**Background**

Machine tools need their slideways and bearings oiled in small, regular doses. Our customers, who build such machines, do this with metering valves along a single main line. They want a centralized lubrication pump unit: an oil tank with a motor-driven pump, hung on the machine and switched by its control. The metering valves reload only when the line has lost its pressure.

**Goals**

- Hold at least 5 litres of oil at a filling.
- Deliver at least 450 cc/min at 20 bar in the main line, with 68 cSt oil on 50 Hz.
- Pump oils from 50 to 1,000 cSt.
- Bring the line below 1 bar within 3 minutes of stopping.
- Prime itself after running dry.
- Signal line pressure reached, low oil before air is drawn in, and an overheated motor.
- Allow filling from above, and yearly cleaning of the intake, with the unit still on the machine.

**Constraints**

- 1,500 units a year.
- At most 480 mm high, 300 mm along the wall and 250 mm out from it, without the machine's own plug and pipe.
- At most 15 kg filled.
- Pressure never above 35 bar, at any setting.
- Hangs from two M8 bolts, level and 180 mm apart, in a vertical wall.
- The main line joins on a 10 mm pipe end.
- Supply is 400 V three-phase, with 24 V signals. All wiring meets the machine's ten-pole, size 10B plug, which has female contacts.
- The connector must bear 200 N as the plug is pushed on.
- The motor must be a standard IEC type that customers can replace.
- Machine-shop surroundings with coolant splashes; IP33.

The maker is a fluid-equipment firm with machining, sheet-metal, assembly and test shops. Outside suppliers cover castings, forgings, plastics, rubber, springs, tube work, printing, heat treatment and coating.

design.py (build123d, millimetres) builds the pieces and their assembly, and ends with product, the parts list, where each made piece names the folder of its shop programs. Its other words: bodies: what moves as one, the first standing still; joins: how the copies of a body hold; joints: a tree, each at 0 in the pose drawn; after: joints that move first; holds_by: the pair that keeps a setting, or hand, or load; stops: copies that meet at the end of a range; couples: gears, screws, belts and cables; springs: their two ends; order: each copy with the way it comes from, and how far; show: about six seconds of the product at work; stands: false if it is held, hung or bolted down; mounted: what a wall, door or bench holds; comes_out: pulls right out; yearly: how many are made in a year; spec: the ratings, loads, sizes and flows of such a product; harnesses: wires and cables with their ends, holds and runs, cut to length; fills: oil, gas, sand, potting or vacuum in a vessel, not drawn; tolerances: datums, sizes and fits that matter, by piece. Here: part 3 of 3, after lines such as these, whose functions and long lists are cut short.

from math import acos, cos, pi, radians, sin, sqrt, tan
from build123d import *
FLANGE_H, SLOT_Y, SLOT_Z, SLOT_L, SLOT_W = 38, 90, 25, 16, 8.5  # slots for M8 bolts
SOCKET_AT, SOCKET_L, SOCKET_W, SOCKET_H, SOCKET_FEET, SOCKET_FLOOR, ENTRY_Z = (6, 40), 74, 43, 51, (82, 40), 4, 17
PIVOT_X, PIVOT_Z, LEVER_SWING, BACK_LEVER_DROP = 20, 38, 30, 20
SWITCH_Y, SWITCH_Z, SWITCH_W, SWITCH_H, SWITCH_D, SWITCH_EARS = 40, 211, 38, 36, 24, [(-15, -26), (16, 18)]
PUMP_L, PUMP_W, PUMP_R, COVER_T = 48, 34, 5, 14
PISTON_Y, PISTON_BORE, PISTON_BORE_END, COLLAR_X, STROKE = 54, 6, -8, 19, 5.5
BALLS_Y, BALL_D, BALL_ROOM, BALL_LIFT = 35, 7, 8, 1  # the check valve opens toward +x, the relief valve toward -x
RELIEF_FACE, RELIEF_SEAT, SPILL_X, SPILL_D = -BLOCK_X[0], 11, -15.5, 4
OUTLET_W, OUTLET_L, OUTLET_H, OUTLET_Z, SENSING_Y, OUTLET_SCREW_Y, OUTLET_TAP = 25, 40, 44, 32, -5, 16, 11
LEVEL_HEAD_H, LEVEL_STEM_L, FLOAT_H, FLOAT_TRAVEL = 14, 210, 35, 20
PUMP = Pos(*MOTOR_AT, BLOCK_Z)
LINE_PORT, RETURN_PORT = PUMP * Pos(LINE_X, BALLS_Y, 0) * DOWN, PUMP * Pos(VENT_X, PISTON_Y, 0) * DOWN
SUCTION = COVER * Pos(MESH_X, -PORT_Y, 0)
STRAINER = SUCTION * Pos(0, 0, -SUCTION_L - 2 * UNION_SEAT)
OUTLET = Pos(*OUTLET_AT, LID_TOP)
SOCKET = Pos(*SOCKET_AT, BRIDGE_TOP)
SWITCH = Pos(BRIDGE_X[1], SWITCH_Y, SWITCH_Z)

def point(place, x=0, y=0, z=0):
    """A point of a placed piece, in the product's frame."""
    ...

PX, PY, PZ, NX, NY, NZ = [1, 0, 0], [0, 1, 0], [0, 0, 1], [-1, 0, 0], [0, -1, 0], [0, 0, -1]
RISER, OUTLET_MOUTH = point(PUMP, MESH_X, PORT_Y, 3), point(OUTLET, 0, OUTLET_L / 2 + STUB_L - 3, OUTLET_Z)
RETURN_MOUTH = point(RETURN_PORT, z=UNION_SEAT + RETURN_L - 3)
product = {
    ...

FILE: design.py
    "spec": {"volts": 400, "watts": 90, "ip": 33, "size": [None, None, 429], "grams": 13000,  # watts at the shaft, grams with the oil
             "mates": [["Outlet block-1", "G1/4 port", point(OUTLET, 0, OUTLET_L / 2, OUTLET_Z), PY], ["Coupling-1", "keyed hub 9"], ["Motor shaft-1", "keyed shaft 9"],
                       ["Pump carrier-1", "IEC 56 B14 input"], ["Valve block-1", "G1/8 port", point(LINE_PORT), NZ], ["Lid-1", f"holes {2 * SLOT_Y}"]],
             "work": [{"drive": "motor", "by": "motor", "out": "idler", "travel": 360, "newtons": 155, "rated": 640}],
             "loads": [{"joint": "motor", "newton_metres": 0.31}, *[{"in": copy, "bar": 30} for copy in ("Valve block-1", "Gear housing-1", "Delivery pipe-1", "Outlet block-1")],
                       {"on": "Socket housing-1", "newtons": 200, "way": NZ, "at": point(SOCKET, z=SOCKET_H)},
                       {"on": "Pressure switch-1", "newtons": 100, "way": NX, "at": point(SWITCH, SWITCH_D)}],
             "flows": [{"of": "oil", "bar": 0, "in": point(STRAINER, z=-20), "out": point(SUCTION, z=COVER_T - 2), "bore": 4},
                       {"of": "oil", "bar": 25, "in": RISER, "out": OUTLET_MOUTH, "open": {"vent": STROKE, "check": BALL_LIFT}, "shut": {"vent": STROKE, "check": 0}, "bore": 2},
                       {"of": "oil", "bar": 25, "in": OUTLET_MOUTH, "out": RETURN_MOUTH, "open": {"vent": 0}, "shut": {"vent": STROKE}, "bore": 1.5},
                       {"of": "oil", "bar": 25, "in": RISER, "out": point(PUMP, SPILL_X, BALLS_Y, 1), "open": {"vent": STROKE, "relief": BALL_LIFT}, "shut": {"vent": STROKE, "relief": 0}, "bore": 1.5}]},
    "show": [{"move": {"front latch": LEVER_SWING, "back latch": LEVER_SWING + BACK_LEVER_DROP, "level": FLOAT_TRAVEL}, "seconds": 1},
             {"move": {"motor": 360, "vent": STROKE}, "seconds": 1, "steady": True},
             {"move": {"motor": 1080, "check": BALL_LIFT}, "seconds": 2, "steady": True},
             {"move": {"motor": 1440, "check": 0, "relief": BALL_LIFT}, "seconds": 1, "steady": True},
             {"move": {"vent": 0, "relief": 0}, "seconds": 1}],
}
